Our dealers keep asking for a hydraulic log grapple for mini excavators, for owners who thin woodland and load a trailer alone. Plan on 200 a year. It has to lift 150 kg, and every one gets a proof lift at twice that. I want at least 850 mm between the tips when open, and it must still grip a single 120 mm stem tightly. Fully open to fully shut should take no more than 1.5 s. It must not drop the log if a hose bursts. Keep the grapple under 150 kg, and have it hang no more than 1.7 m below the dipper pin, or it won't clear the trailer sides.

These machines have one double-acting auxiliary circuit and no spare wiring: 20 l/min at 120 bar, 200 bar at most, with 3/8 ISO 7241-A couplers (we carry the male halves). The dipper has 30 mm pin bushes, and its nose is 110 mm wide on most machines and up to 140 on others; dealers must be able to fit either. The grapple should hang plumb by itself with the dipper anywhere from upright to level, and give at least 45° each way along the log when a stem snags. It lives outdoors in mud and rain and gets greased when somebody remembers. A dealer should be able to change a hose with hand tools, without stripping the grapple.

We're a small plate-work and welding shop. Our lathe takes nothing longer than 350 mm, and our welding jigs hold a row of bores in line to about 0.2 mm, so don't count on better.

---

I start with what the payload asks of the jaws. 150 kg is 1,472 N, or 736 N a jaw. With jaws about 740 mm long from pivot to tip, gravity alone asks 736 N × 0.74 m = 0.54 kN m of each when its tip is furthest out sideways. Gripping and wedging come on top, so I aim for twice that, 1.1 kN m, over most of the travel. The harder case is abuse: an operator pries a stump with one tip while the oil is trapped. That sizes the pins and the jaws.

**One circuit, two jaws**

A powered rotator would need a second hydraulic function, and the machine has only one. So the grapple hangs on two free, level pins at right angles, and the operator lines it up with the log by moving the machine.

Two cylinders, one to a jaw, would share 20 l/min unevenly: the jaw with less resistance would move first and push the log aside. They would need a timing link anyway, and a second pair of load-holding valves. I use one cylinder lying between levers on the two jaws, and a pair of diagonal bars that tie the outer jaw's upper pin to the inner jaw's lower pin. The cylinder extends to shut, so the full piston area does the gripping.

The bore follows from speed and grip. A 63 mm bore with 210 mm stroke takes 0.65 l, or 2.0 s, which is too slow. A 40 mm bore pushes 15.1 kN; at the end of the stroke the inner jaw's arm is only 37 mm, which leaves 0.56 kN m against the 0.54 that gravity alone takes. A 50 mm bore pushes 1,963 mm² × 12 N/mm² = 23.6 kN and fills in 1.24 s. Fully shut it gives 1.2 kN m on the outer jaw and 0.9 on the inner; in mid-stroke, with 78 mm arms, 1.8 on each.

The cylinder is 516 mm between pins when retracted, and that goes with pivots 600 mm apart. The 210 mm stroke turns the outer jaw 78° and the inner 96°. The inner jaw is 290 mm wide and passes between the outer jaw's cheeks with 20 mm a side, so the jaws can close past each other onto a thin stem and press it against the head.

A double overcentre valve sits on the barrel, joined to it by steel pipe, so a burst hose leaves the oil trapped. Its reliefs open at 210 bar; the cylinder is rated 250.

**What prying does to the linkage**

At 210 bar the cylinder pushes 41 kN. If only the outer jaw is blocked, the inner jaw's share comes across through the bars: fully open, 41.2 kN × 65/50 mm = 54 kN, or 27 kN a bar. A 32 x 15 bar, 601 mm between pins, buckles at no less than π² × 210,000 × 9,000 / 601² = 52 kN. The pin that carries both cylinder and bars takes 95 kN and bends to about 425 MPa, so the linkage pins and main pins are quenched and tempered 42CrMo4 with ground shanks. They run in greased bronze bushes. Hardening the shanks isn't in the model yet and has to be specified. The upper bar eyes have their nipple holes 30° off the bar's axis, away from the flanks that carry the pull.

In mid-stroke the same case puts about 7 kN m on the outer jaw, or 9.4 kN at its tip, square to the line from tip to pivot. Each jaw is two 10 mm S355 cheeks joined by a cross tube and a wear-steel tip plate. Just behind the tip plate the cheeks are 51 mm deep, 90 mm from the line of that force: 9.4 kN × 90 mm / (2 × 10 × 51²/6) = 98 MPa. All of it on one cheek would double that, still below yield. The tube, 65 mm with a 10 mm wall, carries the levers' torque out to both cheeks.

All pins are 30 mm nominal, like the dipper's, and ground to 29.75, because our jigs leave up to 0.2 mm of misalignment. The outer jaw is 350 mm wide, so a through pin with a stub for its flag would not fit our lathe. Its pin is 347 mm overall and ends inside the rear boss, with 27.5 mm of engagement.

**A light head that doesn't crack**

At 200 a year, laser-cut and folded plate suits the head; casting patterns don't suit this shop. Two 8 mm plates stand 244 mm apart over their outer faces and lean inward 14° to an 8 mm top plate. A belly plate ties them and keeps logs off the linkage.

The neck bolts to the top plate with four M16. They sit 29 mm inboard of the walls, so on its own the top plate would bend and work its seams. Two folded 4 mm ribs are clamped between the top plate and the nuts, and run down both walls past their fold. Their arches let the cylinder in with its valve mounted, with about 5 mm to spare.

**Hanging free, but not too far**

The bracket is an open box: two ears on the dipper pin, two 20 mm fork plates on the neck pin. Both pins are bolted in welded collars and turn only in the bushes of neck and dipper. The ears stand 160 mm apart. Two spacers of 22.5 mm centre a 110 mm nose; for a 140 mm nose they are parted to 7.5. Shims take up the rest.

Along the log the grapple nods freely to 50°, then flat heels on the forks land on bevels on the neck flange, so the hoses aren't the stop. The full rating pulled sideways at the tips is 1,472 N × 1.087 m = 1.6 kN m. At 124 mm from the pin that is 13 kN, or 29 MPa on the heel faces.

**Hoses and assembly**

Two 3/8 hoses run from bulkhead elbows in the rear ear, in a slack loop behind the neck, to the valve. Their ends travel in a 210 x 76 lined window in the rear plate, and are undone through it with the cylinder in place.

The weldments are jigged on mandrels, the head's bush seats too; nothing is bored after welding, and the pins' 0.25 mm of play takes up the misalignment. The neck goes on first, with a socket reaching the nuts through the belly's drain holes. The timing bars are pinned to the inner jaw, through a hole in its cheek. Then come the inner jaw, the outer jaw, the cylinder from one end, the bracket, and the hoses. Each pivot bush has a long nipple within reach of a grease gun.

**Check against the brief**

- Payload 150 kg: met on jaw torque at both ends of travel, with about 0.9 kN m or more a jaw against 0.54. The 300 kg lift is to be tested on each unit.
- Opening 850 mm: met, 970.
- 120 mm stem: met, down to about 100 against the head.
- Shutting in 1.5 s: met, 1.24 s at 20 l/min.
- Burst hose: to be tested; the valve traps the oil on both sides of the piston.
- Hang under 1.7 m: met. The lowest point, as a tip passes under its pivot, is 764 + 739 = 1,503 mm below the dipper pin.
- Mass under 150 kg: to be weighed. My estimate is about 138 kg, which leaves little to spare. That is over the 110 kg I had budgeted.
- Dipper upright to level: the bracket has no stop of its own, but the forks' top edge is 122 mm below the pin, so a deep dipper could touch. To be tested on each machine; one that touches needs longer ears.
- 45° along the log: met, 50°.
- Noses of 110 to 140 mm: met with spacers.
- Couplers, pin size, lathe: met, with 3/8 ISO 7241-A male halves, 30 mm pins and no turned piece over 347 mm.
- Mud, rain and rare greasing: not shown. There are ten nipples, but the pin bushes have no seals; their wear in grit has to be tested, and seals added if it is too fast.
- Hose change with hand tools: met. One end is undone through the window; the other comes out of the rear ear together with its bulkhead elbow.

The weak spots are my own trade-offs. Thin plate saves weight, but with 6 mm head plates the ends of the belly seams and the ribs' toes are marginal for fatigue when the empty grapple is shaken in travel. A crack there could drop a log, so the two plates are 8 mm, which brings their bending stress under the same load down to (6/8)² = 56%, for about 5 kg; the heavier jaws take a little of that back. The seams and toes still need a shaker test. The jaws have no middle tie, so with 8 mm cheeks about 2 kN sideways on one tip could bend one. The free nod gives way first, but only until the heels land. A snagged stem could then bend a jaw with a log in it, so the cheeks are 10 mm, which scales to 2 kN × (10/8)² = 3.1 kN. Twice the rating is 2.9 kN, and 6% over that on a rough figure proves nothing: the jaw has to be worked out as a frame, and its cheeks thickened if they fall short. The 10 mm costs about 7 kg, and a harder pull can still bend a jaw. That stays open until the dealers say how hard their machines pull sideways, and the cheeks are sized for it. The main pins bend to about 460 MPa in prying, and to more if their bores bear deep inside; that is to be tested.

Besides the points left open above, two tests hold up the release: the head must pass the shaker with the jaws on it, and a jaw must take 2.9 kN sideways on one tip without staying bent.

design.py (build123d, millimetres) builds the pieces and their assembly, and ends with product, the parts list, where each made piece names the folder of its shop programs. Its other words: bodies: what moves as one, the first standing still; joins: how the copies of a body hold; joints: a tree, each at 0 in the pose drawn; holds_by: the pair that keeps a setting, or hand, or load; stops: copies that meet at the end of a range; loops: pins that close a linkage; cables: drawn only; order: each copy with the way it comes from, and how far; show: about six seconds of the product at work; stands: false if it is held, hung or bolted down; mounted: what a wall, door or bench holds; part_of: the larger machine; carries: the load of its use; yearly: how many are made in a year; spec: the ratings, loads, sizes and flows of such a product; drives: what moves each axis; tools: tool points with their payload. Part 1 of 2:

FILE: design.py
from math import acos, asin, atan, atan2, cos, degrees, dist, hypot, pi, radians, sin, tan

from build123d import *


# ---- Axes. Heights count from the line through the jaw pivots.
PIVOT_HEIGHT = 705  # the outer jaw's tip is the lowest point
PIVOT_X = 300
NECK_PIN_Z = 382
DIPPER_PIN_Z = 764
INNER_LEAD = 8.5  # degrees by which the inner jaw stands further shut than the outer
SWING, NOD = 90, 50  # degrees each way about the dipper pin and the neck pin

# ---- Pins, bushes and fits
PIN_D = 30
PIN_PLAY = 0.25  # comes off each ground pin; bores that are welded up on a mandrel stay in line within 0.2
END_PLAY = 0.5  # at each thrust face, once its shim is in
SHIM_D, SHIM_T = 42, 2  # DIN 988; each is picked from 0.5 to 4 thick to take up its weldments' scatter
WELD_GAP = 0.4  # on the diameter of what is welded into a cut hole
LEAD_IN = 1
FLUSH_WELD = 3  # chamfer for a weld that is dressed flush
CENTRE_DEPTH = 4  # 60 degree centres, on which pins are turned and ground
BUSH_D, BUSH_LENGTH, BUSH_FLANGE_D, BUSH_FLANGE = 38, 40, 44, 4  # ISO 4379 form F
LINK_BUSH_D, LINK_BUSH_LENGTH = 34, 30  # ISO 4379 form C
BUSH_GRIP = 0.05  # a bush's oversize in its H7 seat
NIPPLE_THREAD, NIPPLE_PITCH, NIPPLE_REACH, NIPPLE_TAP = 8, 1, 5.5, 8  # DIN 71412 A, M8 x 1
GREASE_HOLE_D, GREASE_GROOVE, GREASE_GROOVE_DEPTH = 4, 5, 0.8  # ISO 12128
NIPPLE_HEX, LONG_NIPPLE_HEX, NIPPLE_TILT = 3, 38, 30  # the pivots' long nipples lean outward and stand above the cheeks

# ---- Head
HEAD_DEPTH, HEAD_T = 244, 8
HEAD_BOTTOM, HEAD_BOTTOM_X, HEAD_CORNER_R = -92, 207, 20
LUG_R, LUG_ROOT_R, WALL_END_X = 42, 12, 279  # the wall ends short of the upper link pins, so that they can be drawn
FOLD_Z, LEAN, FOLD_R = 88, 14, 14
HEAD_TOP, TOP_T, TOP_FLAT, TOP_BEND_R = 262, 8, 220, 18
SKIRT_ANGLE, SKIRT_LENGTH = 43, 58
TOP_WIDTH, SKIRT_WIDTH, TOP_LAP = 147, 169, 0.5  # lies on the walls' inner corners and leaves their edges open for a 5 mm fillet
BELLY_LENGTH, BELLY_T, BELLY_RECESS, DRAIN_D, DRAIN_PITCH = 340, 4, 6, 80, 104  # a socket reaches the flange nuts through the corner drains
RIB_T, RIB_FOOT_X, RIB_FOLD_X, RIB_BEND_R, RIB_ANGLE = 4, 68, 108, 8, 70  # the foot lies under the flange nuts
RIB_LEG, RIB_TOE, RIB_EASE, RIB_KNEE_R = 210, 14, 12, 30  # the legs reach past the walls' fold
ARCH_WIDTH, ARCH_R, ARCH_CROWN = 120, 50, 52  # the cylinder goes in through it with its valve on
WINDOW_LENGTH, WINDOW_WIDTH, WINDOW_UP = 210, 76, 69  # the hose ends travel in it untouched, and a crowfoot wrench reaches their nuts
GROMMET_WALL, GROMMET_LIP = 3, 5
HEAD_BOSS_D, HEAD_BOSS_LENGTH, HEAD_BOSS_RIM_D, HEAD_BOSS_RIM, HEAD_NIPPLE_AT = 52, 42, 60, 4, 26
LABEL_LENGTH, LABEL_HEIGHT, LABEL_T, LABEL_UP = 218, 122, 0.5, 77

# ---- Neck
FLANGE_LENGTH, FLANGE_T, FLANGE_BOLT, FLANGE_BOLTS_X = 218, 15, 16, 184  # the bolts stand clear of the stop heels
FLANGE_WIDTH, FLANGE_CORNER_R, FLANGE_BOLTS_Y, FLANGE_BOLT_LENGTH, FLANGE_HOLE_D = 140, 10, 88, 55, 17.5
FLANGE_BEVEL = 8  # the stop heels land flat on it
NECK_D, NECK_TOP, NECK_CHAMFER = 106, 426, 3
PILOT_D, PILOT_REACH, NECK_BORE_D, NECK_BORE_DEPTH = 96, 6, 84, 98
NECK_SEATS, NECK_SEAT_D = 97, 50  # spot faces under the bush flanges

# ---- Bracket
EAR_GAP, EAR_T = 160, 10
DIPPER_NOSE, SPACER_D, SPACER_BORE = 110, 45, 31  # the carrier's nose over its bushes; two spacers, parted to suit, centre it between the ears
EAR_WIDTH, EAR_R, EAR_BOTTOM, EAR_SHOULDER = 170, 57, 538, 642
FORK_GAP, FORK_T, FORK_NOSE_R = 110, 20, 60
HEEL_R, HEEL_ROOT_R, HEEL_FLAT, HEEL_OVER = 7, 20, 64, 1  # stop heels: their flat flanks run from the root to just past the bevel
FORK_WAIST = (98, 70, -50)
FORK_WINDOW = [(0, 75, 22), (36, 165, 22), (36, 216, 22)]  # lightens the plate
COLLAR_D, COLLAR_LENGTH, CROSS_BOLT_AT = 50, 50, 35
CROSS_BOLT, NECK_BOLT_LENGTH = 10, 90  # the neck's cross bolts hang well below their nuts
CROSS_HOLE_D, DIPPER_BOLT_LENGTH = 10.5, 65
BULKHEAD_PITCH = 78  # the two hose fittings that hang inside the bracket
BULKHEAD_Z, BULKHEAD_HOLE_D = 580, 18.5

# ---- Jaws. A jaw's own x points outward from its pivot, its y up and its z along the pivot.
OUTER_WIDTH, INNER_WIDTH = 350, 290  # the inner jaw passes inside the outer
CHEEK_T = 10
# Outlines are arcs (centre x, centre y, radius; negative where hollow) joined by straights.
TIP_ARC, BACK_ARC = (-220, -700, 5), (-168, -350, 322)
CHEEK = [TIP_ARC, BACK_ARC, (101, -6, 53), (-5, 0, 47), (188, -45, 240), (-368, -331, -380)]
TUBE_AT, TUBE_D, TUBE_WALL, TUBE_PROUD = (98, 0), 65, 10, 15  # the open cross tube carries the levers' torque to the cheeks
UPPER_PIN, LOWER_PIN, ACCESS_D = (0, 78), (-6, -64), 38
LEVER_T, LEVER_HUB_R, LEVER_EYE_R = 10, 55, 28
LEVER_THROAT_R = 24
TIP_LENGTH, TIP_T = 130, 8
TIP_BEVEL, TIP_LAND = 25, 2
JAW_BOSS_D, JAW_SPIGOT_D = 55, 45
WEB_T, WEB_RIM, WEB_SETBACK = 6, 9, 6
FLAG_T, FLAG_R, FLAG_END_R, FLAG_REACH, FLAG_ANGLE = 8, 24, 14, 40, -45
STUB_D, STUB_PROUD = 25, 4
FLAG_BOLT, FLAG_PITCH, FLAG_BOLT_LENGTH, FLAG_HOLE_D = 8, 1.25, 20, 9  # engages 9.5 in the cheek
INNER_PIN_LENGTH = 293  # from the flag to the tip
OUTER_PIN_LENGTH = 335  # ends inside the rear boss, the longest that the lathe takes

# ---- Timing link and linkage pins
BAR_T, BAR_WIDTH, BAR_GAP, BAR_EYE_R, BAR_NECK_R = 15, 32, 66, 30, 30
BAR_NIPPLE_ANGLE = 30  # from the bar's axis: the tapped hole keeps out of the eye's flanks, which carry the pull
SLEEVE_D, SLEEVE_SPIGOT_D = 50, 44
LINK_HEAD_D, LINK_HEAD_FLAT, LINK_HEAD = 36, 15.5, 8
STOP_LENGTH, STOP_WIDTH, STOP_GAP = 20, 10, 0.5
LINK_THREAD, LINK_PITCH, LINK_THREAD_LENGTH = 20, 1.5, 31
LINK_RELIEF_D, LINK_RELIEF, GRIND_RELIEF_D, GRIND_RELIEF = 17.6, 2.5, 29, 2

# ---- Cylinder 50/25 x 210. Its own x runs from the base pin toward the rod
BORE, ROD_D, BARREL_D, STROKE, RETRACTED = 50, 25, 60, 210, 516
EYE_D, EYE_BUSH_LENGTH, CAP_START, CAP_END, CAP_POCKET_D, CAP_POCKET = 50, 20, 70, 107, 34, 24
EYE_PLAY, PISTON_PLAY = 1, 0.05  # a side
EYE_PAD_D, EYE_PAD_TOP = 16, 32  # carries the nipple that stands above each lever
BASE_STEM_D = 35  # sets the barrel back, so that its ports stay under the hood
PISTON_LENGTH, PISTON_STUD_D, PISTON_STUD_PITCH, PISTON_STUD_PROUD = 40, 16, 2, 22
GLAND_LENGTH, GLAND_RIM, GLAND_NOSE_D, GLAND_NOSE = 60, 10, 42, 14
SEAL_DEPTH, SEAL_GROOVE, SEAL_LIP, SEAL_SQUEEZE = 4, 6, 2, 0.7
RING_DEPTH, RING_GROOVE, O_RING_CORD = 2, 3.5, 2.5
GUIDE_RINGS_AT, GLAND_RING_AT, ROD_SEAL_AT, WIPER_AT = (7, 33), 21, 40, 55
PORT_THREAD, PORT_PITCH, PORT_DEPTH, PORT_REACH = 16.66, 1.337, 12, 10  # G3/8
PORT_BOSS_D, PORT_TOP, OIL_WAY_D = 30, 42, 8
BANJO_D, BANJO_HEIGHT, PIPE_D, FITTING_AF = 28, 20, 12, 22
VALVE_X, VALVE_LENGTH, VALVE_WIDTH, VALVE_HEIGHT, CARTRIDGE_LENGTH = 308, 74, 32, 71, 20
VALVE_DRILLINGS = (7.5, 7, 7.5)  # from a hose port in, down and along its pipe
HOSE_PITCH, HOSE_Z, HOSE_D, FERRULE_D, FERRULE_LENGTH = 46, 99, 17, 22, 34
ADAPTOR_HEX, ADAPTOR_TAIL = 32, 14
UNION_THREAD, UNION_PITCH, UNION_REACH = 18, 1.5, 10  # ISO 8434-1 12L
ELBOW_OFFSET, ELBOW_LEG, ELBOW_TAIL, BULKHEAD_NUT = 22, 30, 32, 6
COUPLER_HEX, COUPLER_LENGTH = 20, 42
UNION_NUT, HOSE_BEND_R, HOSE_SPLAY = 18, 22, 15
HOSE_LOOP_LOW, HOSE_LOOP_HIGH = (40, 295, 220), (82, 295, 478)  # the slack behind the neck

# ---- Ratings
PAYLOAD_KG = 150
WORKING_BAR, MOST_BAR, LITRES_A_MINUTE = 120, 200, 20
RELIEF_BAR, CYLINDER_BAR = 210, 250
JAW_TRAVEL, JAW_TORQUE = 75, 1100  # the least degrees and N m that the payload needs
GRIP_Z = -400  # the middle of a held bundle

# ---- Standard parts: across flats and height; bore, outside and thickness
BOLT_HEAD = {8: (13, 5.3), 10: (16, 6.4), 16: (24, 10)}
LOCK_NUT = {10: (16, 8.4, 11.4), 16: (24, 14.8, 19.6), 20: (30, 18, 24)}
WASHER = {8: (8.7, 16.6, 2.5), 16: (17, 30, 3), 20: (21, 37, 4)}  # M8: a wedge-locking pair, drawn as one ring

UP = (Align.CENTER, Align.CENTER, Align.MIN)
DOWN = (Align.CENTER, Align.CENTER, Align.MAX)


def turned(point, angle):
    """A point of the plane, turned about the origin."""
    a = radians(angle)
    return point[0] * cos(a) - point[1] * sin(a), point[0] * sin(a) + point[1] * cos(a)


def bearing(a, b):
    """The direction from a to b, in degrees."""
    return degrees(atan2(b[1] - a[1], b[0] - a[0]))


def straight(a, b):
    """Start, end and heading of the straight that leaves arc a and meets arc b."""
    heading = radians(bearing(a, b)) + asin((a[2] - b[2]) / dist(a[:2], b[:2]))
    start, end = ((x + r * sin(heading), y - r * cos(heading)) for x, y, r in (a, b))
    return start, end, heading


def outline(arcs):
    """The face inside a row of arcs, taken counter-clockwise and joined by straights."""
    straights = [straight(a, b) for a, b in zip(arcs, arcs[1:] + arcs[:1])]
    with BuildSketch(mode=Mode.PRIVATE) as shape:
        with BuildLine():
            for (start, end, heading), (onward, _, _) in zip(straights, straights[1:] + straights[:1]):
                Line(start, end)
                if dist(end, onward) > 1e-6:
                    TangentArc(end, onward, tangent=(cos(heading), sin(heading)))
        make_face()
    return shape.sketch


def both_sides(arcs):
    """The arcs of an outline's right half, followed by their mirror images."""
    return arcs + [(-x, y, r) for x, y, r in reversed(arcs) if x]


def round_profile(points):
    """The half section (radius, z) of a turned piece."""
    with BuildSketch(Plane.XZ, mode=Mode.PRIVATE) as shape:
        Polygon(*points, align=None)
    return shape.sketch


def hexagon(across_flats, plane=Plane.XY):
    with BuildSketch(plane, mode=Mode.PRIVATE) as shape:
        RegularPolygon(across_flats / 2, 6, major_radius=False)
    return shape.sketch


def centre_hole(z, inward):
    """The half section of a centre hole in the end face at z."""
    return round_profile([(0, z), (CENTRE_DEPTH * tan(radians(30)), z), (0, z + inward * CENTRE_DEPTH)])


def rims(part, *diameters):
    """The circular edges of these diameters at the two ends of a turned piece."""
    ends = part.edges().filter_by(GeomType.CIRCLE).group_by(Axis.Z)
    return [e for e in ends[0] + ends[-1] if any(abs(2 * e.radius - d) < 0.01 for d in diameters)]


# ---- Sizes that follow from those above
TOP_UNDERSIDE = HEAD_TOP - TOP_T
FLANGE_TOP = HEAD_TOP + FLANGE_T
HOOD_FOOT = FOLD_Z + (FOLD_R + HEAD_T) * sin(radians(LEAN))
HOOD_RISE = TOP_UNDERSIDE - HOOD_FOOT + (HEAD_T - TOP_LAP) * sin(radians(LEAN))
HOOD_LENGTH = HOOD_RISE / cos(radians(LEAN))
HOOD_TOP_X = TOP_FLAT / 2 + TOP_BEND_R * tan(radians(SKIRT_ANGLE / 2))
HOOD_SHOULDER = (HOOD_RISE - (WALL_END_X - HOOD_TOP_X) * tan(radians(SKIRT_ANGLE))) / cos(radians(LEAN))
HOOD_PLANE = Plane((0, HOOD_FOOT, (FOLD_R + HEAD_T) * (1 - cos(radians(LEAN)))), (1, 0, 0), (0, -sin(radians(LEAN)), cos(radians(LEAN))))
RIB_WIDTH = TOP_WIDTH - 2 * TOP_LAP
RIB_UNDERSIDE = TOP_UNDERSIDE - RIB_T
RIB_LEG_TOP = TOP_UNDERSIDE - (RIB_BEND_R + RIB_T) * (1 - cos(radians(RIB_ANGLE)))
WALL_INSIDE, WALL_KNEE_Z = HEAD_DEPTH / 2 - HEAD_T, FOLD_Z + FOLD_R * tan(radians(LEAN / 2))
RIB_KNEE = (RIB_LEG_TOP - WALL_KNEE_Z) / sin(radians(RIB_ANGLE))  # along the leg, to where the walls turn upright
RIB_SPREAD = sin(radians(RIB_ANGLE)) * tan(radians(LEAN))  # the slope at which a leg's edge follows the hood
HEAD_BOSS_FACE = HEAD_DEPTH / 2 + HEAD_BOSS_RIM
SHIM_ROOM = SHIM_T + END_PLAY
JAW_BOSS_FACE = HEAD_BOSS_FACE + BUSH_FLANGE + SHIM_ROOM
NECK_LENGTH = NECK_TOP - FLANGE_TOP
NECK_PIN_UP = NECK_PIN_Z - FLANGE_TOP
HEEL_FLANK = Pos(*turned((FLANGE_WIDTH / 2, -NECK_PIN_UP - FLANGE_BEVEL), NOD)) * Rot(0, 0, NOD - 45)  # the bevel's foot, as the fork meets it
NECK_COLLAR_AT = FORK_GAP / 2 + FORK_T
DIPPER_COLLAR_AT = EAR_GAP / 2 + EAR_T
SPACER_LENGTH = (EAR_GAP - DIPPER_NOSE) / 2 - SHIM_ROOM
FLAG_BOLT_AT = turned((FLAG_REACH, 0), FLAG_ANGLE)
TIP_START, _, TIP_HEADING = straight(TIP_ARC, BACK_ARC)
LINK_WIDTH = BAR_GAP + 2 * BAR_T
LEVER_GAP = LINK_WIDTH + 2 * SHIM_ROOM
LINK_GRIP = LEVER_GAP + 2 * LEVER_T
LINK_SHANK = LINK_GRIP + SHIM_ROOM
BASE_EYE_WIDTH = BAR_GAP - 2 * EYE_PLAY
GLAND_FACE = CAP_END + PISTON_LENGTH + STROKE
BARREL_END = GLAND_FACE + GLAND_LENGTH - GLAND_RIM
PORTS = (CAP_END - CAP_POCKET / 2, GLAND_FACE + GLAND_NOSE / 2)
HOSE_PORTS = (VALVE_X - HOSE_PITCH / 2, VALVE_X + HOSE_PITCH / 2)
PIPE_Z = PORT_TOP + BANJO_HEIGHT / 2
ROD_LENGTH = RETRACTED - CAP_END - PISTON_LENGTH
BANJO_BOLT_LENGTH = BANJO_HEIGHT + PORT_REACH
HOSE_ELBOW_DROP, HOSE_ELBOW_REACH = UNION_NUT + HOSE_BEND_R, HOSE_BEND_R + FERRULE_LENGTH
PISTON_AREA = pi * BORE**2 / 4
WORKING_PUSH, MOST_PUSH, RELIEF_PUSH = (round(PISTON_AREA * bar / 10) for bar in (WORKING_BAR, MOST_BAR, RELIEF_BAR))
PAYLOAD_WEIGHT = round(PAYLOAD_KG * 9.81)


# ---- The linkage, in (x, height). A jaw's angle counts toward shut.
def on_outer(point, shut=0):
    x, z = turned(point, -shut)
    return PIVOT_X + x, z


def on_inner(point, shut=0):
    x, z = turned(point, -shut - INNER_LEAD)
    return -PIVOT_X - x, z


BASE_PIN, ROD_PIN, TIMING_PIN = on_outer(UPPER_PIN), on_inner(UPPER_PIN), on_inner(LOWER_PIN)
BAR_LENGTH = dist(TIMING_PIN, BASE_PIN)
ROD_OUT = dist(BASE_PIN, ROD_PIN) - RETRACTED
HEAD_BOSS_NIPPLE = Pos(0, HEAD_BOSS_D / 2, -HEAD_NIPPLE_AT) * Rot(-90, 0, 0)
BAR_UPPER_EYE = Pos(BAR_LENGTH, 0, 0) * Rot(0, 0, BAR_NIPPLE_ANGLE - 90)  # its y points to the nipple
BAR_NIPPLE = BAR_UPPER_EYE * Pos(0, BAR_EYE_R, BAR_T / 2) * Rot(-90, 0, 0)
SLEEVE_NIPPLE = Pos(-SLEEVE_D / 2, 0, 0) * Rot(0, -90, 0)


def inner_angle(outer):
    """How far the timing bars turn the inner jaw when the outer one turns."""
    pivot, pin, lever = (-PIVOT_X, 0), on_outer(UPPER_PIN, outer), hypot(*LOWER_PIN)
    reach = dist(pivot, pin)
    spread = degrees(acos((lever**2 + reach**2 - BAR_LENGTH**2) / (2 * lever * reach)))
    return bearing(pivot, pin) - spread - bearing(pivot, TIMING_PIN)


def outer_angle(pin_distance):
    """The outer jaw's angle at this length of the cylinder."""
    low, high = -50, 50
    while high - low > 1e-6:
        middle = (low + high) / 2
        if dist(on_outer(UPPER_PIN, middle), on_inner(UPPER_PIN, inner_angle(middle))) < pin_distance:
            low = middle
        else:
            high = middle
    return low


OUTER_RANGE = [outer_angle(RETRACTED), outer_angle(RETRACTED + STROKE)]
INNER_RANGE = [inner_angle(a) for a in OUTER_RANGE]

# ---- Outlines of the cut plates
WALL = both_sides([
    (HEAD_BOTTOM_X, HEAD_BOTTOM + HEAD_CORNER_R, HEAD_CORNER_R), (PIVOT_X, 0, LUG_R),
    (WALL_END_X + LUG_ROOT_R, LUG_R + LUG_ROOT_R + 1, -LUG_ROOT_R), (WALL_END_X, FOLD_Z, 0)])
HOOD = both_sides([(WALL_END_X, 0, 0), (WALL_END_X, HOOD_SHOULDER, 0), (TOP_FLAT / 2 - 1, HOOD_LENGTH - HEAD_CORNER_R, HEAD_CORNER_R)])
SKIRT = [(0, -TOP_WIDTH / 2, 0), (SKIRT_LENGTH, -SKIRT_WIDTH / 2, 0), (SKIRT_LENGTH, SKIRT_WIDTH / 2, 0), (0, TOP_WIDTH / 2, 0)]
RIB_SIDE = [
    (0, RIB_WIDTH / 2, 0), (RIB_EASE, WALL_INSIDE - (RIB_KNEE - RIB_EASE) * RIB_SPREAD, 0),
    (RIB_KNEE + RIB_KNEE_R * tan(atan(RIB_SPREAD) / 2), WALL_INSIDE - RIB_KNEE_R, RIB_KNEE_R), (RIB_LEG, WALL_INSIDE, 0),
    (RIB_LEG, WALL_INSIDE - RIB_TOE, 0), (ARCH_CROWN + ARCH_R, ARCH_WIDTH / 2 - ARCH_R, -ARCH_R)]
RIB = [(x, -y, r) for x, y, r in RIB_SIDE] + RIB_SIDE[::-1]
EAR = both_sides([(EAR_WIDTH / 2 - 4, EAR_BOTTOM - DIPPER_PIN_Z + 4, 4), (EAR_WIDTH / 2 - 40, EAR_SHOULDER - DIPPER_PIN_Z, 40), (0, 0, EAR_R)])
HEEL = [(*tuple((HEEL_FLANK * Pos(along, r)).position)[:2], r) for along, r in ((-HEEL_FLAT, -HEEL_ROOT_R), (HEEL_OVER, HEEL_R))]
FORK = both_sides([
    (0, 0, FORK_NOSE_R), *HEEL, FORK_WAIST,
    (EAR_GAP / 2, EAR_BOTTOM - NECK_PIN_Z, 0), (EAR_GAP / 2, EAR_SHOULDER - NECK_PIN_Z, 0)])
LEVER = [(*TUBE_AT, LEVER_HUB_R), (*UPPER_PIN, LEVER_EYE_R)]
TIMING_LEVER = LEVER + [(0, 0, -LEVER_THROAT_R), (*LOWER_PIN, LEVER_EYE_R)]
WEB = [(0, 0, JAW_BOSS_D / 2 + WEB_RIM), (*TUBE_AT, TUBE_D / 2 + WEB_RIM)]
FLAG = [(0, 0, FLAG_R), (FLAG_REACH, 0, FLAG_END_R)]


# ---- Head
def head_plate(window):
    """Outer face on z = 0; the hood leans inward."""
    with BuildPart() as plate:
        with BuildSketch():
            add(outline(WALL))
            with GridLocations(2 * PIVOT_X, 0, 2, 1):
                Circle((HEAD_BOSS_D + WELD_GAP) / 2, mode=Mode.SUBTRACT)
        extrude(amount=HEAD_T)
        revolve(plate.faces().sort_by(Axis.Y)[-1], Axis((0, FOLD_Z, FOLD_R + HEAD_T), (1, 0, 0)), LEAN)
        with BuildSketch(HOOD_PLANE):
            add(outline(HOOD))
            if window:
                with Locations((0, WINDOW_UP)):
                    SlotOverall(WINDOW_LENGTH, WINDOW_WIDTH, mode=Mode.SUBTRACT)
        extrude(amount=HEAD_T)
    return plate.part


def make_front_plate():
    return head_plate(window=False)


def make_rear_plate():
    return head_plate(window=True)


def make_top_plate():
    """Meets the head plates corner to corner; both ends are folded down."""
    bend = Axis((TOP_FLAT / 2, 0, -TOP_BEND_R), (0, 1, 0))
    skirt = Plane(Pos(bend.position) * Rot(0, SKIRT_ANGLE, 0) * Pos(0, 0, TOP_BEND_R))
    with BuildPart() as plate:
        Box(TOP_FLAT / 2, TOP_WIDTH, TOP_T, align=(Align.MIN, Align.CENTER, Align.MIN))
        revolve(plate.faces().sort_by(Axis.X)[-1], bend, SKIRT_ANGLE)
        with BuildSketch(skirt):
            add(outline(SKIRT))
        extrude(amount=TOP_T)
        mirror(about=Plane.YZ)
        Hole((PILOT_D + WELD_GAP) / 2)  # centres the neck
        with GridLocations(FLANGE_BOLTS_X, FLANGE_BOLTS_Y, 2, 2):
            Hole(FLANGE_HOLE_D / 2)
    return plate.part


def make_hood_rib():
    """Takes the flange bolts' pull straight into both head plates and keeps their fold from flexing. The foot's underside is z = 0"""
    bend = Axis((RIB_FOLD_X, 0, -RIB_BEND_R), (0, 1, 0))
    legs = Plane(Pos(bend.position) * Rot(0, RIB_ANGLE, 0) * Pos(0, 0, RIB_BEND_R))
    with BuildPart() as rib:
        with Locations((RIB_FOOT_X, 0, 0)):
            Box(RIB_FOLD_X - RIB_FOOT_X, RIB_WIDTH, RIB_T, align=(Align.MIN, Align.CENTER, Align.MIN))
        with Locations((FLANGE_BOLTS_X / 2, 0, 0)), GridLocations(0, FLANGE_BOLTS_Y, 1, 2):
            Hole(FLANGE_HOLE_D / 2)
        revolve(rib.faces().sort_by(Axis.X)[-1], bend, RIB_ANGLE)
        with BuildSketch(legs):
            add(outline(RIB))
        extrude(amount=RIB_T)
    return rib.part


def make_belly_plate():
    """Ties the head plates together and keeps logs off the linkage"""
    with BuildPart() as plate:
        Box(BELLY_LENGTH, HEAD_DEPTH - 2 * HEAD_T, BELLY_T, align=UP)
        with GridLocations(DRAIN_PITCH, DRAIN_PITCH, 3, 2):
            Hole(DRAIN_D / 2)
    return plate.part


def make_head_boss():
    """Outer face on z = 0; the rim stops on the head plate"""
    with BuildPart() as boss:
        Cylinder(HEAD_BOSS_RIM_D / 2, HEAD_BOSS_RIM, align=DOWN)
        Cylinder(HEAD_BOSS_D / 2, HEAD_BOSS_LENGTH, align=DOWN)
        Hole(BUSH_D / 2)
        chamfer(rims(boss, HEAD_BOSS_RIM_D, HEAD_BOSS_D, BUSH_D), LEAD_IN)
        with Locations(HEAD_BOSS_NIPPLE):
            Cylinder(NIPPLE_THREAD / 2, HEAD_BOSS_D / 2, align=DOWN, mode=Mode.SUBTRACT)
    return boss.part


def make_rating_plate():
    with BuildPart() as plate:
        with BuildSketch():
            RectangleRounded(LABEL_LENGTH, LABEL_HEIGHT, 3)
        extrude(amount=LABEL_T)
    return plate.part


def make_neck_flange():
    with BuildPart() as flange:
        with BuildSketch():
            RectangleRounded(FLANGE_LENGTH, FLANGE_WIDTH, FLANGE_CORNER_R)
        extrude(amount=FLANGE_T)
        with BuildSketch(Plane.YZ), Locations((0, FLANGE_T)), GridLocations(FLANGE_WIDTH, 0, 2, 1):
            RegularPolygon(FLANGE_BEVEL, 4)
        extrude(amount=FLANGE_LENGTH / 2, both=True, mode=Mode.SUBTRACT)
        Hole((PILOT_D + WELD_GAP) / 2)
        with GridLocations(FLANGE_BOLTS_X, FLANGE_BOLTS_Y, 2, 2):
            Hole(FLANGE_HOLE_D / 2)
    return flange.part


def make_neck():
    """Its shoulder is z = 0; the pilot passes the flange and enters the top plate."""
    with BuildPart() as neck:
        Cylinder(NECK_D / 2, NECK_LENGTH, align=UP)
        Cylinder(PILOT_D / 2, FLANGE_T + PILOT_REACH, align=DOWN)
        with Locations((0, 0, -FLANGE_T - PILOT_REACH)):
            Cylinder(NECK_BORE_D / 2, NECK_BORE_DEPTH, align=UP, mode=Mode.SUBTRACT)
        chamfer(rims(neck, NECK_D), NECK_CHAMFER)
        chamfer(rims(neck, PILOT_D, NECK_BORE_D), LEAD_IN)
        with Locations(*[Plane((s * NECK_SEATS / 2, 0, NECK_PIN_UP), z_dir=(s, 0, 0)) for s in (1, -1)]):
            Cylinder(NECK_SEAT_D / 2, NECK_D, align=UP, mode=Mode.SUBTRACT)
            Cylinder(BUSH_D / 2, NECK_D, align=DOWN, mode=Mode.SUBTRACT)
            Cone(BUSH_D / 2 - 1, BUSH_D / 2 + LEAD_IN, LEAD_IN + 1, align=DOWN, mode=Mode.SUBTRACT)
        with Locations((0, 0, NECK_LENGTH)):  # grease way down to the room between the bushes
            Cylinder((NIPPLE_THREAD - NIPPLE_PITCH) / 2, NECK_LENGTH - NECK_PIN_UP, align=DOWN, mode=Mode.SUBTRACT)
            Cylinder(NIPPLE_THREAD / 2, NIPPLE_TAP, align=DOWN, mode=Mode.SUBTRACT)
    return neck.part


# ---- Bracket
def bracket_ear(bulkheads):
    with BuildPart() as ear:
        extrude(outline(EAR), EAR_T)
        Hole(PIN_D / 2)
        chamfer(rims(ear, PIN_D), LEAD_IN)
        if bulkheads:
            with Locations((0, BULKHEAD_Z - DIPPER_PIN_Z)), GridLocations(BULKHEAD_PITCH, 0, 2, 1):
                Hole(BULKHEAD_HOLE_D / 2)
    return ear.part


def make_front_ear():
    return bracket_ear(bulkheads=False)


def make_rear_ear():
    return bracket_ear(bulkheads=True)


def make_fork_plate():
    with BuildPart() as plate:
        extrude(outline(FORK), FORK_T)
        extrude(outline(both_sides(FORK_WINDOW)), FORK_T, mode=Mode.SUBTRACT)
        Hole(PIN_D / 2)
        chamfer(rims(plate, PIN_D), LEAD_IN)
    return plate.part


def hanger_pin(collar_at):
    """Ends flush with its two collars; the origin is its middle."""
    with BuildPart() as pin:
        Cylinder((PIN_D - PIN_PLAY) / 2, 2 * (collar_at + COLLAR_LENGTH))
        chamfer(rims(pin, PIN_D - PIN_PLAY), LEAD_IN)
        for side in (1, -1):
            revolve(centre_hole(side * (collar_at + COLLAR_LENGTH), -side), mode=Mode.SUBTRACT)
        with Locations(*[(0, 0, s * (collar_at + CROSS_BOLT_AT)) for s in (1, -1)]):
            Cylinder(CROSS_HOLE_D / 2, 2 * PIN_D, rotation=(90, 0, 0), mode=Mode.SUBTRACT)
    return pin.part


def make_neck_pin():
    return hanger_pin(NECK_COLLAR_AT)


def make_dipper_pin():
    """Mates with the 30 mm bucket bushes of a mini excavator, and turns in them."""
    return hanger_pin(DIPPER_COLLAR_AT)


def make_collar():
    """Welded to its fork plate or ear; the cross bolt through it keeps the pin from turning or sliding."""
    with BuildPart() as collar:
        Cylinder(COLLAR_D / 2, COLLAR_LENGTH, align=UP)
        Hole(PIN_D / 2)
        chamfer(rims(collar, COLLAR_D, PIN_D), LEAD_IN)
        with Locations((0, 0, CROSS_BOLT_AT)):
            Cylinder(CROSS_HOLE_D / 2, 2 * COLLAR_D, rotation=(90, 0, 0), mode=Mode.SUBTRACT)
    return collar.part


def make_dipper_spacer():
    """Fills the room between an ear and the dipper's nose"""
    with BuildPart() as spacer:
        Cylinder(SPACER_D / 2, SPACER_LENGTH, align=UP)
        Hole(SPACER_BORE / 2)
        chamfer(rims(spacer, SPACER_D, SPACER_BORE), LEAD_IN)
    return spacer.part


# ---- Jaws
def make_cheek():
    with BuildPart() as cheek:
        extrude(outline(CHEEK), CHEEK_T)
        Hole((JAW_SPIGOT_D + WELD_GAP) / 2)
        with Locations(TUBE_AT):
            Hole((TUBE_D + WELD_GAP) / 2)
        with Locations(LOWER_PIN):
            Hole(ACCESS_D / 2)  # lets the timing pin in
        with Locations(FLAG_BOLT_AT):
            Hole(FLAG_BOLT / 2)
    return cheek.part


def cross_tube(width):
    with BuildPart() as tube:
        Cylinder(TUBE_D / 2, width + 2 * TUBE_PROUD)
        Hole(TUBE_D / 2 - TUBE_WALL)
    return tube.part


def make_outer_tube():
    return cross_tube(OUTER_WIDTH)


def make_inner_tube():
    return cross_tube(INNER_WIDTH)


def tip_plate(width):
    """The leading edge, at x = 0, is bevelled to slip under a log."""
    with BuildPart() as plate:
        with BuildSketch(Plane.XZ):
            Polygon((0, 0), (TIP_LENGTH, 0), (TIP_LENGTH, TIP_T), ((TIP_T - TIP_LAND) / tan(radians(TIP_BEVEL)), TIP_T), (0, TIP_LAND), align=None)
        extrude(amount=width / 2 - CHEEK_T, both=True)
    return plate.part


def make_outer_tip_plate():
    return tip_plate(OUTER_WIDTH)


def make_inner_tip_plate():
    return tip_plate(INNER_WIDTH)


def lever(arcs, pins):
    with BuildPart() as plate:
        extrude(outline(arcs), LEVER_T)
        with Locations(TUBE_AT):
            Hole((TUBE_D + WELD_GAP) / 2)
        with Locations(*pins):
            Hole(PIN_D / 2)
        chamfer(rims(plate, PIN_D), LEAD_IN / 2)
    return plate.part


def make_outer_lever():
    return lever(LEVER, [UPPER_PIN])


def make_inner_lever():
    """Reaches round the main pin to the timing pin"""
    return lever(TIMING_LEVER, [UPPER_PIN, LOWER_PIN])


def jaw_boss(width):
    """From its thrust face, z = 0, out through the cheek"""
    length = width / 2 - JAW_BOSS_FACE
    with BuildPart() as boss:
        Cylinder(JAW_BOSS_D / 2, length - CHEEK_T, align=UP)
        Cylinder(JAW_SPIGOT_D / 2, length, align=UP)
        Hole(PIN_D / 2)
        chamfer(rims(boss, JAW_SPIGOT_D), FLUSH_WELD)
        chamfer(rims(boss, JAW_BOSS_D, PIN_D), LEAD_IN)
    return boss.part


def make_outer_boss():
    return jaw_boss(OUTER_WIDTH)


def make_inner_boss():
    return jaw_boss(INNER_WIDTH)


def make_pivot_web():
    """Ties a long boss to the cross tube close to the bush, and so takes the bending off pin and cheek"""
    with BuildPart() as web:
        extrude(outline(WEB), WEB_T)
        Hole((JAW_BOSS_D + WELD_GAP) / 2)
        with Locations(TUBE_AT):
            Hole((TUBE_D + WELD_GAP) / 2)
    return web.part


def main_pin(length):
    """The flag is welded on the stub, against the shoulder at z = 0."""
    with BuildPart() as pin:
        Cylinder((PIN_D - PIN_PLAY) / 2, length, align=DOWN)
        Cylinder(STUB_D / 2, FLAG_T + STUB_PROUD, align=UP)
        chamfer(rims(pin, PIN_D - PIN_PLAY, STUB_D), LEAD_IN)
        revolve(centre_hole(-length, 1), mode=Mode.SUBTRACT)
        revolve(centre_hole(FLAG_T + STUB_PROUD, -1), mode=Mode.SUBTRACT)
    return pin.part


def make_outer_pin():
    return main_pin(OUTER_PIN_LENGTH)


def make_inner_pin():
    return main_pin(INNER_PIN_LENGTH)


def make_flag():
    with BuildPart() as flag:
        extrude(outline(FLAG), FLAG_T)
        Hole((STUB_D + WELD_GAP) / 2)
        with Locations((FLAG_REACH, 0)):
            Hole(FLAG_HOLE_D / 2)
    return flag.part


# ---- Timing link
def make_timing_bar():
    """From the timing pin, at the origin, to the cylinder's base pin"""
    with BuildPart() as bar:
        with BuildSketch() as shape:
            Rectangle(BAR_LENGTH, BAR_WIDTH, align=(Align.MIN, Align.CENTER))
            with Locations((0, 0), (BAR_LENGTH, 0)):
                Circle(BAR_EYE_R)
            fillet([v for v in shape.vertices() if abs(abs(v.Y) - BAR_WIDTH / 2) < 0.01], BAR_NECK_R)
        extrude(amount=BAR_T)
        Hole((SLEEVE_SPIGOT_D + WELD_GAP) / 2)
        with Locations((BAR_LENGTH, 0)):
            Hole(LINK_BUSH_D / 2)
        chamfer(rims(bar, LINK_BUSH_D), LEAD_IN / 2)
        with Locations(BAR_NIPPLE):
            Cylinder(NIPPLE_THREAD / 2, BAR_EYE_R, align=DOWN, mode=Mode.SUBTRACT)
    return bar.part


def make_timing_sleeve():
    """Joins the two bars at their lower eyes, and is greased between its two bushes"""
    with BuildPart() as sleeve:
        Cylinder(SLEEVE_D / 2, BAR_GAP)
        Cylinder(SLEEVE_SPIGOT_D / 2, LINK_WIDTH)
        Hole(LINK_BUSH_D / 2)
        chamfer(rims(sleeve, SLEEVE_SPIGOT_D, LINK_BUSH_D), LEAD_IN)
        with Locations(SLEEVE_NIPPLE):
            Cylinder(NIPPLE_THREAD / 2, SLEEVE_D / 2, align=DOWN, mode=Mode.SUBTRACT)
    return sleeve.part


def make_link_pin():
    """A shoulder bolt, longer than its levers are wide: the nut (150 N m) holds the washer on the shoulder and clamps nothing else"""
    shank, shoulder, thread = (PIN_D - PIN_PLAY) / 2, -LINK_SHANK, LINK_THREAD / 2
    end = shoulder - LINK_THREAD_LENGTH
    with BuildPart() as pin:
        revolve(round_profile([
            (0, LINK_HEAD), (0, end), (thread - LINK_PITCH, end), (thread, end + LINK_PITCH), (thread, shoulder - LINK_RELIEF),
            (LINK_RELIEF_D / 2, shoulder - LINK_RELIEF), (LINK_RELIEF_D / 2, shoulder), (shank - LEAD_IN / 2, shoulder), (shank, shoulder + LEAD_IN / 2),
            (shank, -GRIND_RELIEF), (GRIND_RELIEF_D / 2, -GRIND_RELIEF), (GRIND_RELIEF_D / 2, 0),
            (LINK_HEAD_D / 2, 0), (LINK_HEAD_D / 2, LINK_HEAD - LEAD_IN), (LINK_HEAD_D / 2 - LEAD_IN, LINK_HEAD)]))
        revolve(centre_hole(end, 1), mode=Mode.SUBTRACT)
        revolve(centre_hole(LINK_HEAD, -1), mode=Mode.SUBTRACT)
        split(bisect_by=Plane.XZ.offset(LINK_HEAD_FLAT), keep=Keep.BOTTOM)
    return pin.part


def make_pin_stop():
    """Stands against the flat of a link pin's head, so that the pin turns only in its bushes"""
    with BuildPart() as stop:
        Box(STOP_LENGTH, STOP_WIDTH, LINK_HEAD, align=UP)
    return stop.part


# ---- Bought: bushes, nipples, fasteners
def groove(bottom, top, z, width):
    """The half section of a groove between two diameters."""
    return round_profile([(bottom / 2, z - width / 2), (top / 2, z - width / 2), (top / 2, z + width / 2), (bottom / 2, z + width / 2)])


def make_neck_bush():
    with BuildPart() as bush:
        Cylinder(BUSH_FLANGE_D / 2, BUSH_FLANGE, align=UP)
        Cylinder((BUSH_D + BUSH_GRIP) / 2, BUSH_LENGTH - BUSH_FLANGE, align=DOWN)
        Hole(PIN_D / 2)
        chamfer(rims(bush, BUSH_D + BUSH_GRIP, PIN_D), LEAD_IN / 2)
    return bush.part


def make_dipper_bush():
    """The swing's bearing. Mates with the 38 mm bush seat in a mini excavator's dipper, whose own nipple greases it"""
    return make_neck_bush()


def make_pivot_bush():
    """Sold with its grease ways: an outer ring under the nipple, a hole, an inner ring and a groove toward the flange."""
    with BuildPart() as bush:
        add(make_neck_bush())
        revolve(groove(BUSH_D - 2 * GREASE_GROOVE_DEPTH, BUSH_FLANGE_D, -HEAD_NIPPLE_AT, GREASE_GROOVE), mode=Mode.SUBTRACT)
        revolve(groove(0, PIN_D + 2 * GREASE_GROOVE_DEPTH, -HEAD_NIPPLE_AT, GREASE_GROOVE), mode=Mode.SUBTRACT)
        with Locations((0, 0, -HEAD_NIPPLE_AT)):
            Cylinder(GREASE_HOLE_D / 2, BUSH_D, rotation=(-90, 0, 0), align=UP, mode=Mode.SUBTRACT)
        with Locations((0, PIN_D / 2 - GREASE_GROOVE / 4, 0)):
            Cylinder(GREASE_GROOVE / 2, HEAD_NIPPLE_AT, align=DOWN, mode=Mode.SUBTRACT)
    return bush.part


def plain_bush(bore, outside, length):
    with BuildPart() as bush:
        Cylinder(outside / 2, length, align=DOWN)
        Hole(bore / 2)
        chamfer(rims(bush, outside, bore), LEAD_IN / 2)
    return bush.part


def make_sleeve_bush():
    return plain_bush(PIN_D, LINK_BUSH_D + BUSH_GRIP, LINK_BUSH_LENGTH)


def make_bar_bush():
    """Sold with a grease hole and pockets; it is pressed in with the hole under the nipple."""
    with BuildPart() as bush:
        add(plain_bush(PIN_D, LINK_BUSH_D + BUSH_GRIP, BAR_T))
        with Locations((0, 0, -BAR_T / 2)):
            Cylinder(GREASE_HOLE_D / 2, LINK_BUSH_D, rotation=(-90, 0, 0), align=UP, mode=Mode.SUBTRACT)
    return bush.part


def make_shim():
    with BuildPart() as shim:
        Cylinder(SHIM_D / 2, SHIM_T, align=UP)
        Hole(PIN_D / 2)
    return shim.part


def grease_nipple(hexagon_height):
    with BuildPart() as nipple:
        Cylinder(NIPPLE_THREAD / 2, NIPPLE_REACH, align=DOWN)
        extrude(hexagon(9), hexagon_height)
        revolve(round_profile([(r, hexagon_height + z) for r, z in ((0, 0), (2.4, 0), (2.4, 2.5), (3.25, 3.8), (3.25, 4.6), (2, 6.5), (0, 6.5))]))
        Hole(1)
    return nipple.part


def make_grease_nipple():
    return grease_nipple(NIPPLE_HEX)


def make_pivot_nipple():
    return grease_nipple(LONG_NIPPLE_HEX)


def hexagon_bolt(d, length):
    flats, height = BOLT_HEAD[d]
    with BuildPart() as bolt:
        extrude(hexagon(flats), height)
        revolve(round_profile([(flats / 2 - 0.2, height), (flats * 0.6, height - flats * 0.06), (flats * 0.6, height)]), mode=Mode.SUBTRACT)
        Cylinder(d / 2, length, align=DOWN)
        chamfer(rims(bolt, d), 0.6)
    return bolt.part


def lock_nut(d):
    flats, body, height = LOCK_NUT[d]
    with BuildPart() as nut:
        extrude(hexagon(flats), body)
        with Locations((0, 0, body)):
            Cone(flats * 0.47, flats * 0.4, height - body, align=UP)
        Hole(d / 2)
    return nut.part


def washer(d):
    bore, outside, thickness = WASHER[d]
    with BuildPart() as disc:
        Cylinder(outside / 2, thickness, align=UP)
        Hole(bore / 2)
    return disc.part


def make_flange_bolt():
    return hexagon_bolt(FLANGE_BOLT, FLANGE_BOLT_LENGTH)


def make_flange_washer():
    return washer(FLANGE_BOLT)


def make_flange_nut():
    return lock_nut(FLANGE_BOLT)


def make_flag_bolt():
    return hexagon_bolt(FLAG_BOLT, FLAG_BOLT_LENGTH)


def make_flag_washer():
    return washer(FLAG_BOLT)


def make_link_washer():
    return washer(LINK_THREAD)


def make_link_nut():
    return lock_nut(LINK_THREAD)


def make_neck_cross_bolt():
    return hexagon_bolt(CROSS_BOLT, NECK_BOLT_LENGTH)


def make_dipper_cross_bolt():
    return hexagon_bolt(CROSS_BOLT, DIPPER_BOLT_LENGTH)


def make_cross_nut():
    return lock_nut(CROSS_BOLT)


# ---- Bought: the cylinder
ALONG_X = (0, 90, 0)
ALONG_Y = (90, 0, 0)


def make_cylinder_barrel():
    """Base eye on its stem, cap, honed tube and two G3/8 ports."""
    with BuildPart() as barrel:
        Cylinder(EYE_D / 2, BASE_EYE_WIDTH, rotation=ALONG_Y)
        Cylinder(BASE_STEM_D / 2, CAP_START, rotation=ALONG_X, align=UP)
        with Locations((CAP_START, 0, 0)):
            Cylinder(BARREL_D / 2, BARREL_END - CAP_START, rotation=ALONG_X, align=UP)
        with Locations(*[(x, 0, 0) for x in PORTS]):
            Cylinder(PORT_BOSS_D / 2, PORT_TOP, align=UP)
            Cylinder(OIL_WAY_D / 2, PORT_TOP, align=UP, mode=Mode.SUBTRACT)
        with Locations(*[(x, 0, PORT_TOP) for x in PORTS]):
            Cylinder(PORT_THREAD / 2, PORT_DEPTH, align=DOWN, mode=Mode.SUBTRACT)
        with Locations((CAP_END, 0, 0)):
            Cylinder(BORE / 2, BARREL_END, rotation=ALONG_X, align=UP, mode=Mode.SUBTRACT)
            Cylinder(CAP_POCKET_D / 2, CAP_POCKET, rotation=ALONG_X, align=DOWN, mode=Mode.SUBTRACT)
        Cylinder(EYE_PAD_D / 2, EYE_PAD_TOP, align=UP)
        Cylinder(NIPPLE_THREAD / 2, EYE_PAD_TOP, align=UP, mode=Mode.SUBTRACT)
        Cylinder(LINK_BUSH_D / 2, BASE_EYE_WIDTH, rotation=ALONG_Y, mode=Mode.SUBTRACT)
    return barrel.part


def make_cylinder_rod():
    """Chromed rod with its eye at the origin and the piston's stud at the far end."""
    with BuildPart() as rod:
        Cylinder(EYE_D / 2, LINK_WIDTH, rotation=ALONG_Y)
        Cylinder(ROD_D / 2, ROD_LENGTH, rotation=ALONG_X, align=DOWN)
        Cylinder(PISTON_STUD_D / 2, ROD_LENGTH + PISTON_LENGTH + PISTON_STUD_PROUD, rotation=ALONG_X, align=DOWN)
        Cylinder(EYE_PAD_D / 2, EYE_PAD_TOP, align=UP)
        Cylinder(NIPPLE_THREAD / 2, EYE_PAD_TOP, align=UP, mode=Mode.SUBTRACT)
        Cylinder(LINK_BUSH_D / 2, LINK_WIDTH, rotation=ALONG_Y, mode=Mode.SUBTRACT)
    return rod.part


def ring(inside, outside, width):
    with BuildPart() as band:
        Cylinder(outside / 2, width)
        Hole(inside / 2)
    return band.part


def lip_seal(seat, lip):
    """Its foot fills the groove's floor; its narrow lip is drawn unsqueezed."""
    with BuildPart() as seal:
        revolve(round_profile([(seat / 2, -SEAL_GROOVE / 2), (lip / 2, -SEAL_LIP / 2), (lip / 2, SEAL_LIP / 2), (seat / 2, SEAL_GROOVE / 2)]))
    return seal.part


def make_piston_seal():
    return lip_seal(BORE - 2 * SEAL_DEPTH, BORE + 2 * SEAL_SQUEEZE)


def make_guide_ring():
    return ring(BORE - 2 * RING_DEPTH, BORE, SEAL_GROOVE)


def make_rod_seal():
    return lip_seal(ROD_D + 2 * SEAL_DEPTH, ROD_D - 2 * SEAL_SQUEEZE)


def make_wiper():
    return ring(ROD_D, ROD_D + 2 * SEAL_DEPTH, RING_GROOVE)


def make_gland_seal():
    with BuildPart() as seal:
        Torus(BORE / 2 - RING_DEPTH + O_RING_CORD / 2, O_RING_CORD / 2)
    return seal.part


def make_piston():
    with BuildPart() as piston:
        Cylinder(BORE / 2 - PISTON_PLAY, PISTON_LENGTH, align=UP)
        Hole(PISTON_STUD_D / 2)
        revolve(groove(BORE - 2 * SEAL_DEPTH, BORE, PISTON_LENGTH / 2, SEAL_GROOVE), mode=Mode.SUBTRACT)
        for z in GUIDE_RINGS_AT:
            revolve(groove(BORE - 2 * RING_DEPTH, BORE, z, SEAL_GROOVE), mode=Mode.SUBTRACT)
    return piston.part


def make_piston_nut():
    return lock_nut(PISTON_STUD_D)


def make_gland():
    """Screws into the barrel; oil from the rod port passes round its nose."""
    bore, rim = ROD_D / 2 + PISTON_PLAY, GLAND_LENGTH - GLAND_RIM
    with BuildPart() as gland:
        revolve(round_profile([
            (bore, 0), (GLAND_NOSE_D / 2, 0), (GLAND_NOSE_D / 2, GLAND_NOSE), (BORE / 2, GLAND_NOSE), (BORE / 2, rim),
            (BARREL_D / 2, rim), (BARREL_D / 2, GLAND_LENGTH), (bore, GLAND_LENGTH)]))
        chamfer(rims(gland, BARREL_D), 2 * LEAD_IN)
        revolve(groove(ROD_D, ROD_D + 2 * SEAL_DEPTH, ROD_SEAL_AT, SEAL_GROOVE), mode=Mode.SUBTRACT)
        revolve(groove(ROD_D, ROD_D + 2 * SEAL_DEPTH, WIPER_AT, RING_GROOVE), mode=Mode.SUBTRACT)
        revolve(groove(BORE - 2 * RING_DEPTH, BORE, GLAND_RING_AT, RING_GROOVE), mode=Mode.SUBTRACT)
    return gland.part


def make_eye_bush():
    return plain_bush(PIN_D, LINK_BUSH_D, EYE_BUSH_LENGTH)


# ---- Bought: valve and hose fittings
def make_check_valve():
    """Double overcentre valve with its two pipes and banjos, in the barrel's coordinates: ports to the rear, relief cartridges to the front."""
    with BuildPart() as valve:
        with Locations((VALVE_X, 0, PORT_TOP)):
            Box(VALVE_LENGTH, VALVE_WIDTH, VALVE_HEIGHT, align=UP)
        for x in HOSE_PORTS:
            extrude(hexagon(FITTING_AF, Plane((x, VALVE_WIDTH / 2, (PIPE_Z + HOSE_Z) / 2), (1, 0, 0), (0, 1, 0))), CARTRIDGE_LENGTH)
        with Locations((PORTS[0], 0, PIPE_Z)):
            Cylinder(PIPE_D / 2, PORTS[1] - PORTS[0], rotation=ALONG_X, align=UP)
        with Locations(*[(x, 0, PIPE_Z) for x in PORTS]):
            Cylinder(BANJO_D / 2, BANJO_HEIGHT)
            Cylinder(PORT_THREAD / 2 + 0.2, BANJO_HEIGHT, mode=Mode.SUBTRACT)
            Cylinder(PORT_THREAD / 2 + 2.5, BANJO_HEIGHT / 2, mode=Mode.SUBTRACT)
        for x, port in zip(HOSE_PORTS, PORTS):
            with Locations((x, -VALVE_WIDTH / 2, HOSE_Z)):
                Cylinder(PORT_THREAD / 2, PORT_DEPTH, rotation=ALONG_Y, align=DOWN, mode=Mode.SUBTRACT)
            way = [(x, -VALVE_WIDTH / 2, HOSE_Z), (x, 0, HOSE_Z), (x, 0, PIPE_Z), (port, 0, PIPE_Z)]
            for a, b, d in zip(way, way[1:], VALVE_DRILLINGS):
                with Locations(Plane((Vector(a) + Vector(b)) / 2, z_dir=Vector(b) - Vector(a))):
                    Cylinder(d / 2, dist(a, b) + OIL_WAY_D, mode=Mode.SUBTRACT)
    return valve.part


def make_banjo_bolt():
    with BuildPart() as bolt:
        extrude(hexagon(FITTING_AF), 8)
        Cylinder(PORT_THREAD / 2, BANJO_BOLT_LENGTH, align=DOWN)
        with Locations((0, 0, -BANJO_HEIGHT / 4)):
            Cylinder(OIL_WAY_D / 2, BANJO_BOLT_LENGTH, align=DOWN, mode=Mode.SUBTRACT)
        with Locations((0, 0, -BANJO_HEIGHT / 2)):
            Cylinder(OIL_WAY_D / 2 - 1, FITTING_AF, rotation=ALONG_X, mode=Mode.SUBTRACT)
    return bolt.part


def make_port_adaptor():
    with BuildPart() as adaptor:
        Cylinder(PORT_THREAD / 2, PORT_REACH, align=DOWN)
        extrude(hexagon(FITTING_AF), ADAPTOR_HEX)
        Cylinder(UNION_THREAD / 2, ADAPTOR_HEX + ADAPTOR_TAIL, align=UP)
        Hole(OIL_WAY_D / 2)
    return adaptor.part


def make_hose_end():
    """Swivel nut at the origin, so that the hose comes off without being turned."""
    with BuildPart() as end:
        extrude(hexagon(FITTING_AF), UNION_NUT)
        Cylinder(FERRULE_D / 2 - 0.5, UNION_NUT + FERRULE_LENGTH, align=UP)
        Hole(OIL_WAY_D / 2)
        Cylinder(UNION_THREAD / 2, UNION_REACH, align=UP, mode=Mode.SUBTRACT)
    return end.part

def make_hose_elbow():
    """Swivel nut at the origin; the bend leads down and out along x into the ferrule."""
    with BuildPart() as elbow:
        extrude(hexagon(FITTING_AF), -UNION_NUT)
        with BuildSketch(Plane.XY.offset(-UNION_NUT)):
            Circle(PIPE_D / 2 + 1)
        revolve(axis=Axis((HOSE_BEND_R, 0, -UNION_NUT), (0, -1, 0)), revolution_arc=90)
        with Locations((HOSE_BEND_R, 0, -HOSE_ELBOW_DROP)):
            Cylinder(FERRULE_D / 2, FERRULE_LENGTH, rotation=ALONG_X, align=UP)
            Cylinder(OIL_WAY_D / 2, FERRULE_LENGTH, rotation=ALONG_X, align=UP, mode=Mode.SUBTRACT)
        with BuildSketch(Plane.XY.offset(-UNION_NUT)):
            Circle(OIL_WAY_D / 2)
        revolve(axis=Axis((HOSE_BEND_R, 0, -UNION_NUT), (0, -1, 0)), revolution_arc=90, mode=Mode.SUBTRACT)
        Cylinder(OIL_WAY_D / 2, UNION_NUT, align=DOWN, mode=Mode.SUBTRACT)
        Cylinder(UNION_THREAD / 2, UNION_REACH, align=DOWN, mode=Mode.SUBTRACT)
    return elbow.part


def make_bulkhead_elbow():
    """Its shoulder is z = 0, the long tail passes the ear and the short leg points to -y."""
    with BuildPart() as elbow:
        Box(FITTING_AF, FITTING_AF, ELBOW_OFFSET + FITTING_AF / 2, align=DOWN)
        Cylinder(UNION_THREAD / 2, ELBOW_TAIL, align=UP)
        with Locations((0, 0, -ELBOW_OFFSET)):
            Cylinder(UNION_THREAD / 2, ELBOW_LEG, rotation=ALONG_Y, align=UP)
            Cylinder(OIL_WAY_D / 2, ELBOW_LEG, rotation=ALONG_Y, align=UP, mode=Mode.SUBTRACT)
        with Locations((0, 0, -ELBOW_OFFSET - PIPE_D / 2)):
            Cylinder(OIL_WAY_D / 2 + 0.5, 2 * ELBOW_TAIL, align=UP, mode=Mode.SUBTRACT)
    return elbow.part


def make_bulkhead_nut():
    with BuildPart() as nut:
        extrude(hexagon(FITTING_AF + 2), BULKHEAD_NUT)
        Hole(UNION_THREAD / 2)
    return nut.part


def make_quick_coupler():
    """ISO 7241-A male tip, 3/8: the excavator's lines plug on here."""
    with BuildPart() as coupler:
        extrude(hexagon(FITTING_AF + 2), COUPLER_HEX)
        revolve(round_profile([(0, COUPLER_HEX), (8.65, COUPLER_HEX), (8.65, 27), (7.3, 28.5), (7.3, 31), (8.65, 32.5),
                               (8.65, COUPLER_LENGTH - 1), (7.6, COUPLER_LENGTH), (0, COUPLER_LENGTH)]))
        Hole(OIL_WAY_D / 2)
        Cylinder(UNION_THREAD / 2, UNION_REACH, align=UP, mode=Mode.SUBTRACT)
    return coupler.part


def make_grommet():
    with BuildPart() as grommet:
        with BuildSketch(Plane.XY.offset(-GROMMET_WALL)):
            SlotOverall(WINDOW_LENGTH + 2 * GROMMET_LIP, WINDOW_WIDTH + 2 * GROMMET_LIP)
            SlotOverall(WINDOW_LENGTH - 2 * GROMMET_WALL, WINDOW_WIDTH - 2 * GROMMET_WALL, mode=Mode.SUBTRACT)
        extrude(amount=HEAD_T + 2 * GROMMET_WALL)
        with BuildSketch():
            SlotOverall(WINDOW_LENGTH + 4 * GROMMET_LIP, WINDOW_WIDTH + 4 * GROMMET_LIP)
            SlotOverall(WINDOW_LENGTH, WINDOW_WIDTH, mode=Mode.SUBTRACT)
        extrude(amount=HEAD_T, mode=Mode.SUBTRACT)
    return grommet.part


# ---- Places
def at(x, y, height):
    return [x, y, PIVOT_HEIGHT + height]


def frame(origin, x_dir, z_dir):
    return Plane(at(*origin), x_dir, z_dir).location


def facing(x, y, height, side):
    """A frame whose z points to the front (side -1) or rear (1) and whose y points up."""
    return frame((x, y, height), (-side, 0, 0), (0, side, 0))


SIDES = (-1, 1)
FLIP = Rot(180, 0, 0)
FRONT_WALL, REAR_WALL = (facing(0, s * HEAD_DEPTH / 2, 0, -s) for s in SIDES)
HEAD_BOSSES = [facing(x * PIVOT_X, s * HEAD_BOSS_FACE, 0, s) * Rot(0, 0, s * x * NIPPLE_TILT) for s in SIDES for x in SIDES]
FLANGE_BOLTS = [(x * FLANGE_BOLTS_X / 2, y * FLANGE_BOLTS_Y / 2) for x in SIDES for y in SIDES]
OUTER_JAW = facing(PIVOT_X, 0, 0, -1)
INNER_JAW = facing(-PIVOT_X, 0, 0, 1) * Rot(0, 0, -INNER_LEAD)
OUTER_FLAG = OUTER_JAW * Pos(0, 0, OUTER_WIDTH / 2) * Rot(0, 0, FLAG_ANGLE)
INNER_FLAG = INNER_JAW * Pos(0, 0, -INNER_WIDTH / 2) * Rot(0, 0, FLAG_ANGLE) * FLIP
TIP_PLACE = Pos(*TIP_START) * Rot(0, 0, degrees(TIP_HEADING)) * Rot(-90, 0, 0)
LINK = facing(TIMING_PIN[0], 0, TIMING_PIN[1], -1) * Rot(0, 0, bearing(TIMING_PIN, BASE_PIN))
BARS_AT = (BAR_GAP / 2, -LINK_WIDTH / 2)
LINK_PINS = [facing(pin[0], -LINK_GRIP / 2, pin[1], -1) * Rot(0, 0, bearing(pin, on_jaw(TUBE_AT)) + 90)  # the flat of each head faces the tube
             for pin, on_jaw in ((BASE_PIN, on_outer), (ROD_PIN, on_inner), (TIMING_PIN, on_inner))]
ROD_WAY = (Vector(ROD_PIN[0], 0, ROD_PIN[1]) - Vector(BASE_PIN[0], 0, BASE_PIN[1])).normalized()
BARREL = frame((BASE_PIN[0], 0, BASE_PIN[1]), ROD_WAY, (ROD_WAY.Z, 0, -ROD_WAY.X))
ROD = BARREL * Pos(RETRACTED + ROD_OUT, 0, 0)
PISTON = BARREL * Pos(CAP_END + ROD_OUT, 0, 0) * Rot(*ALONG_X)
GLAND = BARREL * Pos(GLAND_FACE, 0, 0) * Rot(*ALONG_X)
ADAPTORS = [BARREL * Pos(x, -VALVE_WIDTH / 2, HOSE_Z) * Rot(*ALONG_Y) for x in HOSE_PORTS]
HOSE_ENDS = [place * Pos(0, 0, ADAPTOR_HEX + ADAPTOR_TAIL - UNION_REACH) for place in ADAPTORS]
NECK_COLLARS = [frame((s * NECK_COLLAR_AT, 0, NECK_PIN_Z), (0, s, 0), (s, 0, 0)) for s in SIDES]
DIPPER_COLLARS = [frame((0, s * DIPPER_COLLAR_AT, DIPPER_PIN_Z), (0, 0, -s), (0, s, 0)) for s in SIDES]
CROSS_HEAD = Pos(0, COLLAR_D / 2, CROSS_BOLT_AT) * Rot(-90, 0, 0)
CROSS_NUT = Pos(0, -COLLAR_D / 2, CROSS_BOLT_AT) * Rot(90, 0, 0)
BULKHEADS = [facing(s * BULKHEAD_PITCH / 2, EAR_GAP / 2, BULKHEAD_Z, 1) for s in (1, -1)]
HOSE_ELBOWS = [Pos(*at(s * BULKHEAD_PITCH / 2, EAR_GAP / 2 - ELBOW_OFFSET, BULKHEAD_Z - ELBOW_LEG + UNION_REACH)) * Rot(0, 0, 90 - s * HOSE_SPLAY) for s in (1, -1)]
WINDOW = REAR_WALL * HOOD_PLANE.location * Pos(0, WINDOW_UP, 0)

if __name__ == "__main__":
    cheek, nipple, collar, cross_nut = make_cheek(), make_grease_nipple(), make_collar(), make_cross_nut()
    flange_washer, eye_bush, shim = make_flange_washer(), make_eye_bush(), make_shim()
    assembly = Compound(children=[
        FRONT_WALL * make_front_plate(),  # Front plate-1
        REAR_WALL * make_rear_plate(),  # Rear plate-1
        Pos(*at(0, 0, TOP_UNDERSIDE)) * make_top_plate(),  # Top plate-1
        *[Pos(*at(0, 0, RIB_UNDERSIDE)) * Rot(0, 0, turn) * make_hood_rib() for turn in (0, 180)],  # Hood rib
        Pos(*at(0, 0, HEAD_BOTTOM + BELLY_RECESS)) * make_belly_plate(),  # Belly plate-1
        *[place * make_head_boss() for place in HEAD_BOSSES],  # Head boss
        *[place * make_pivot_bush() for place in HEAD_BOSSES],  # Pivot bush
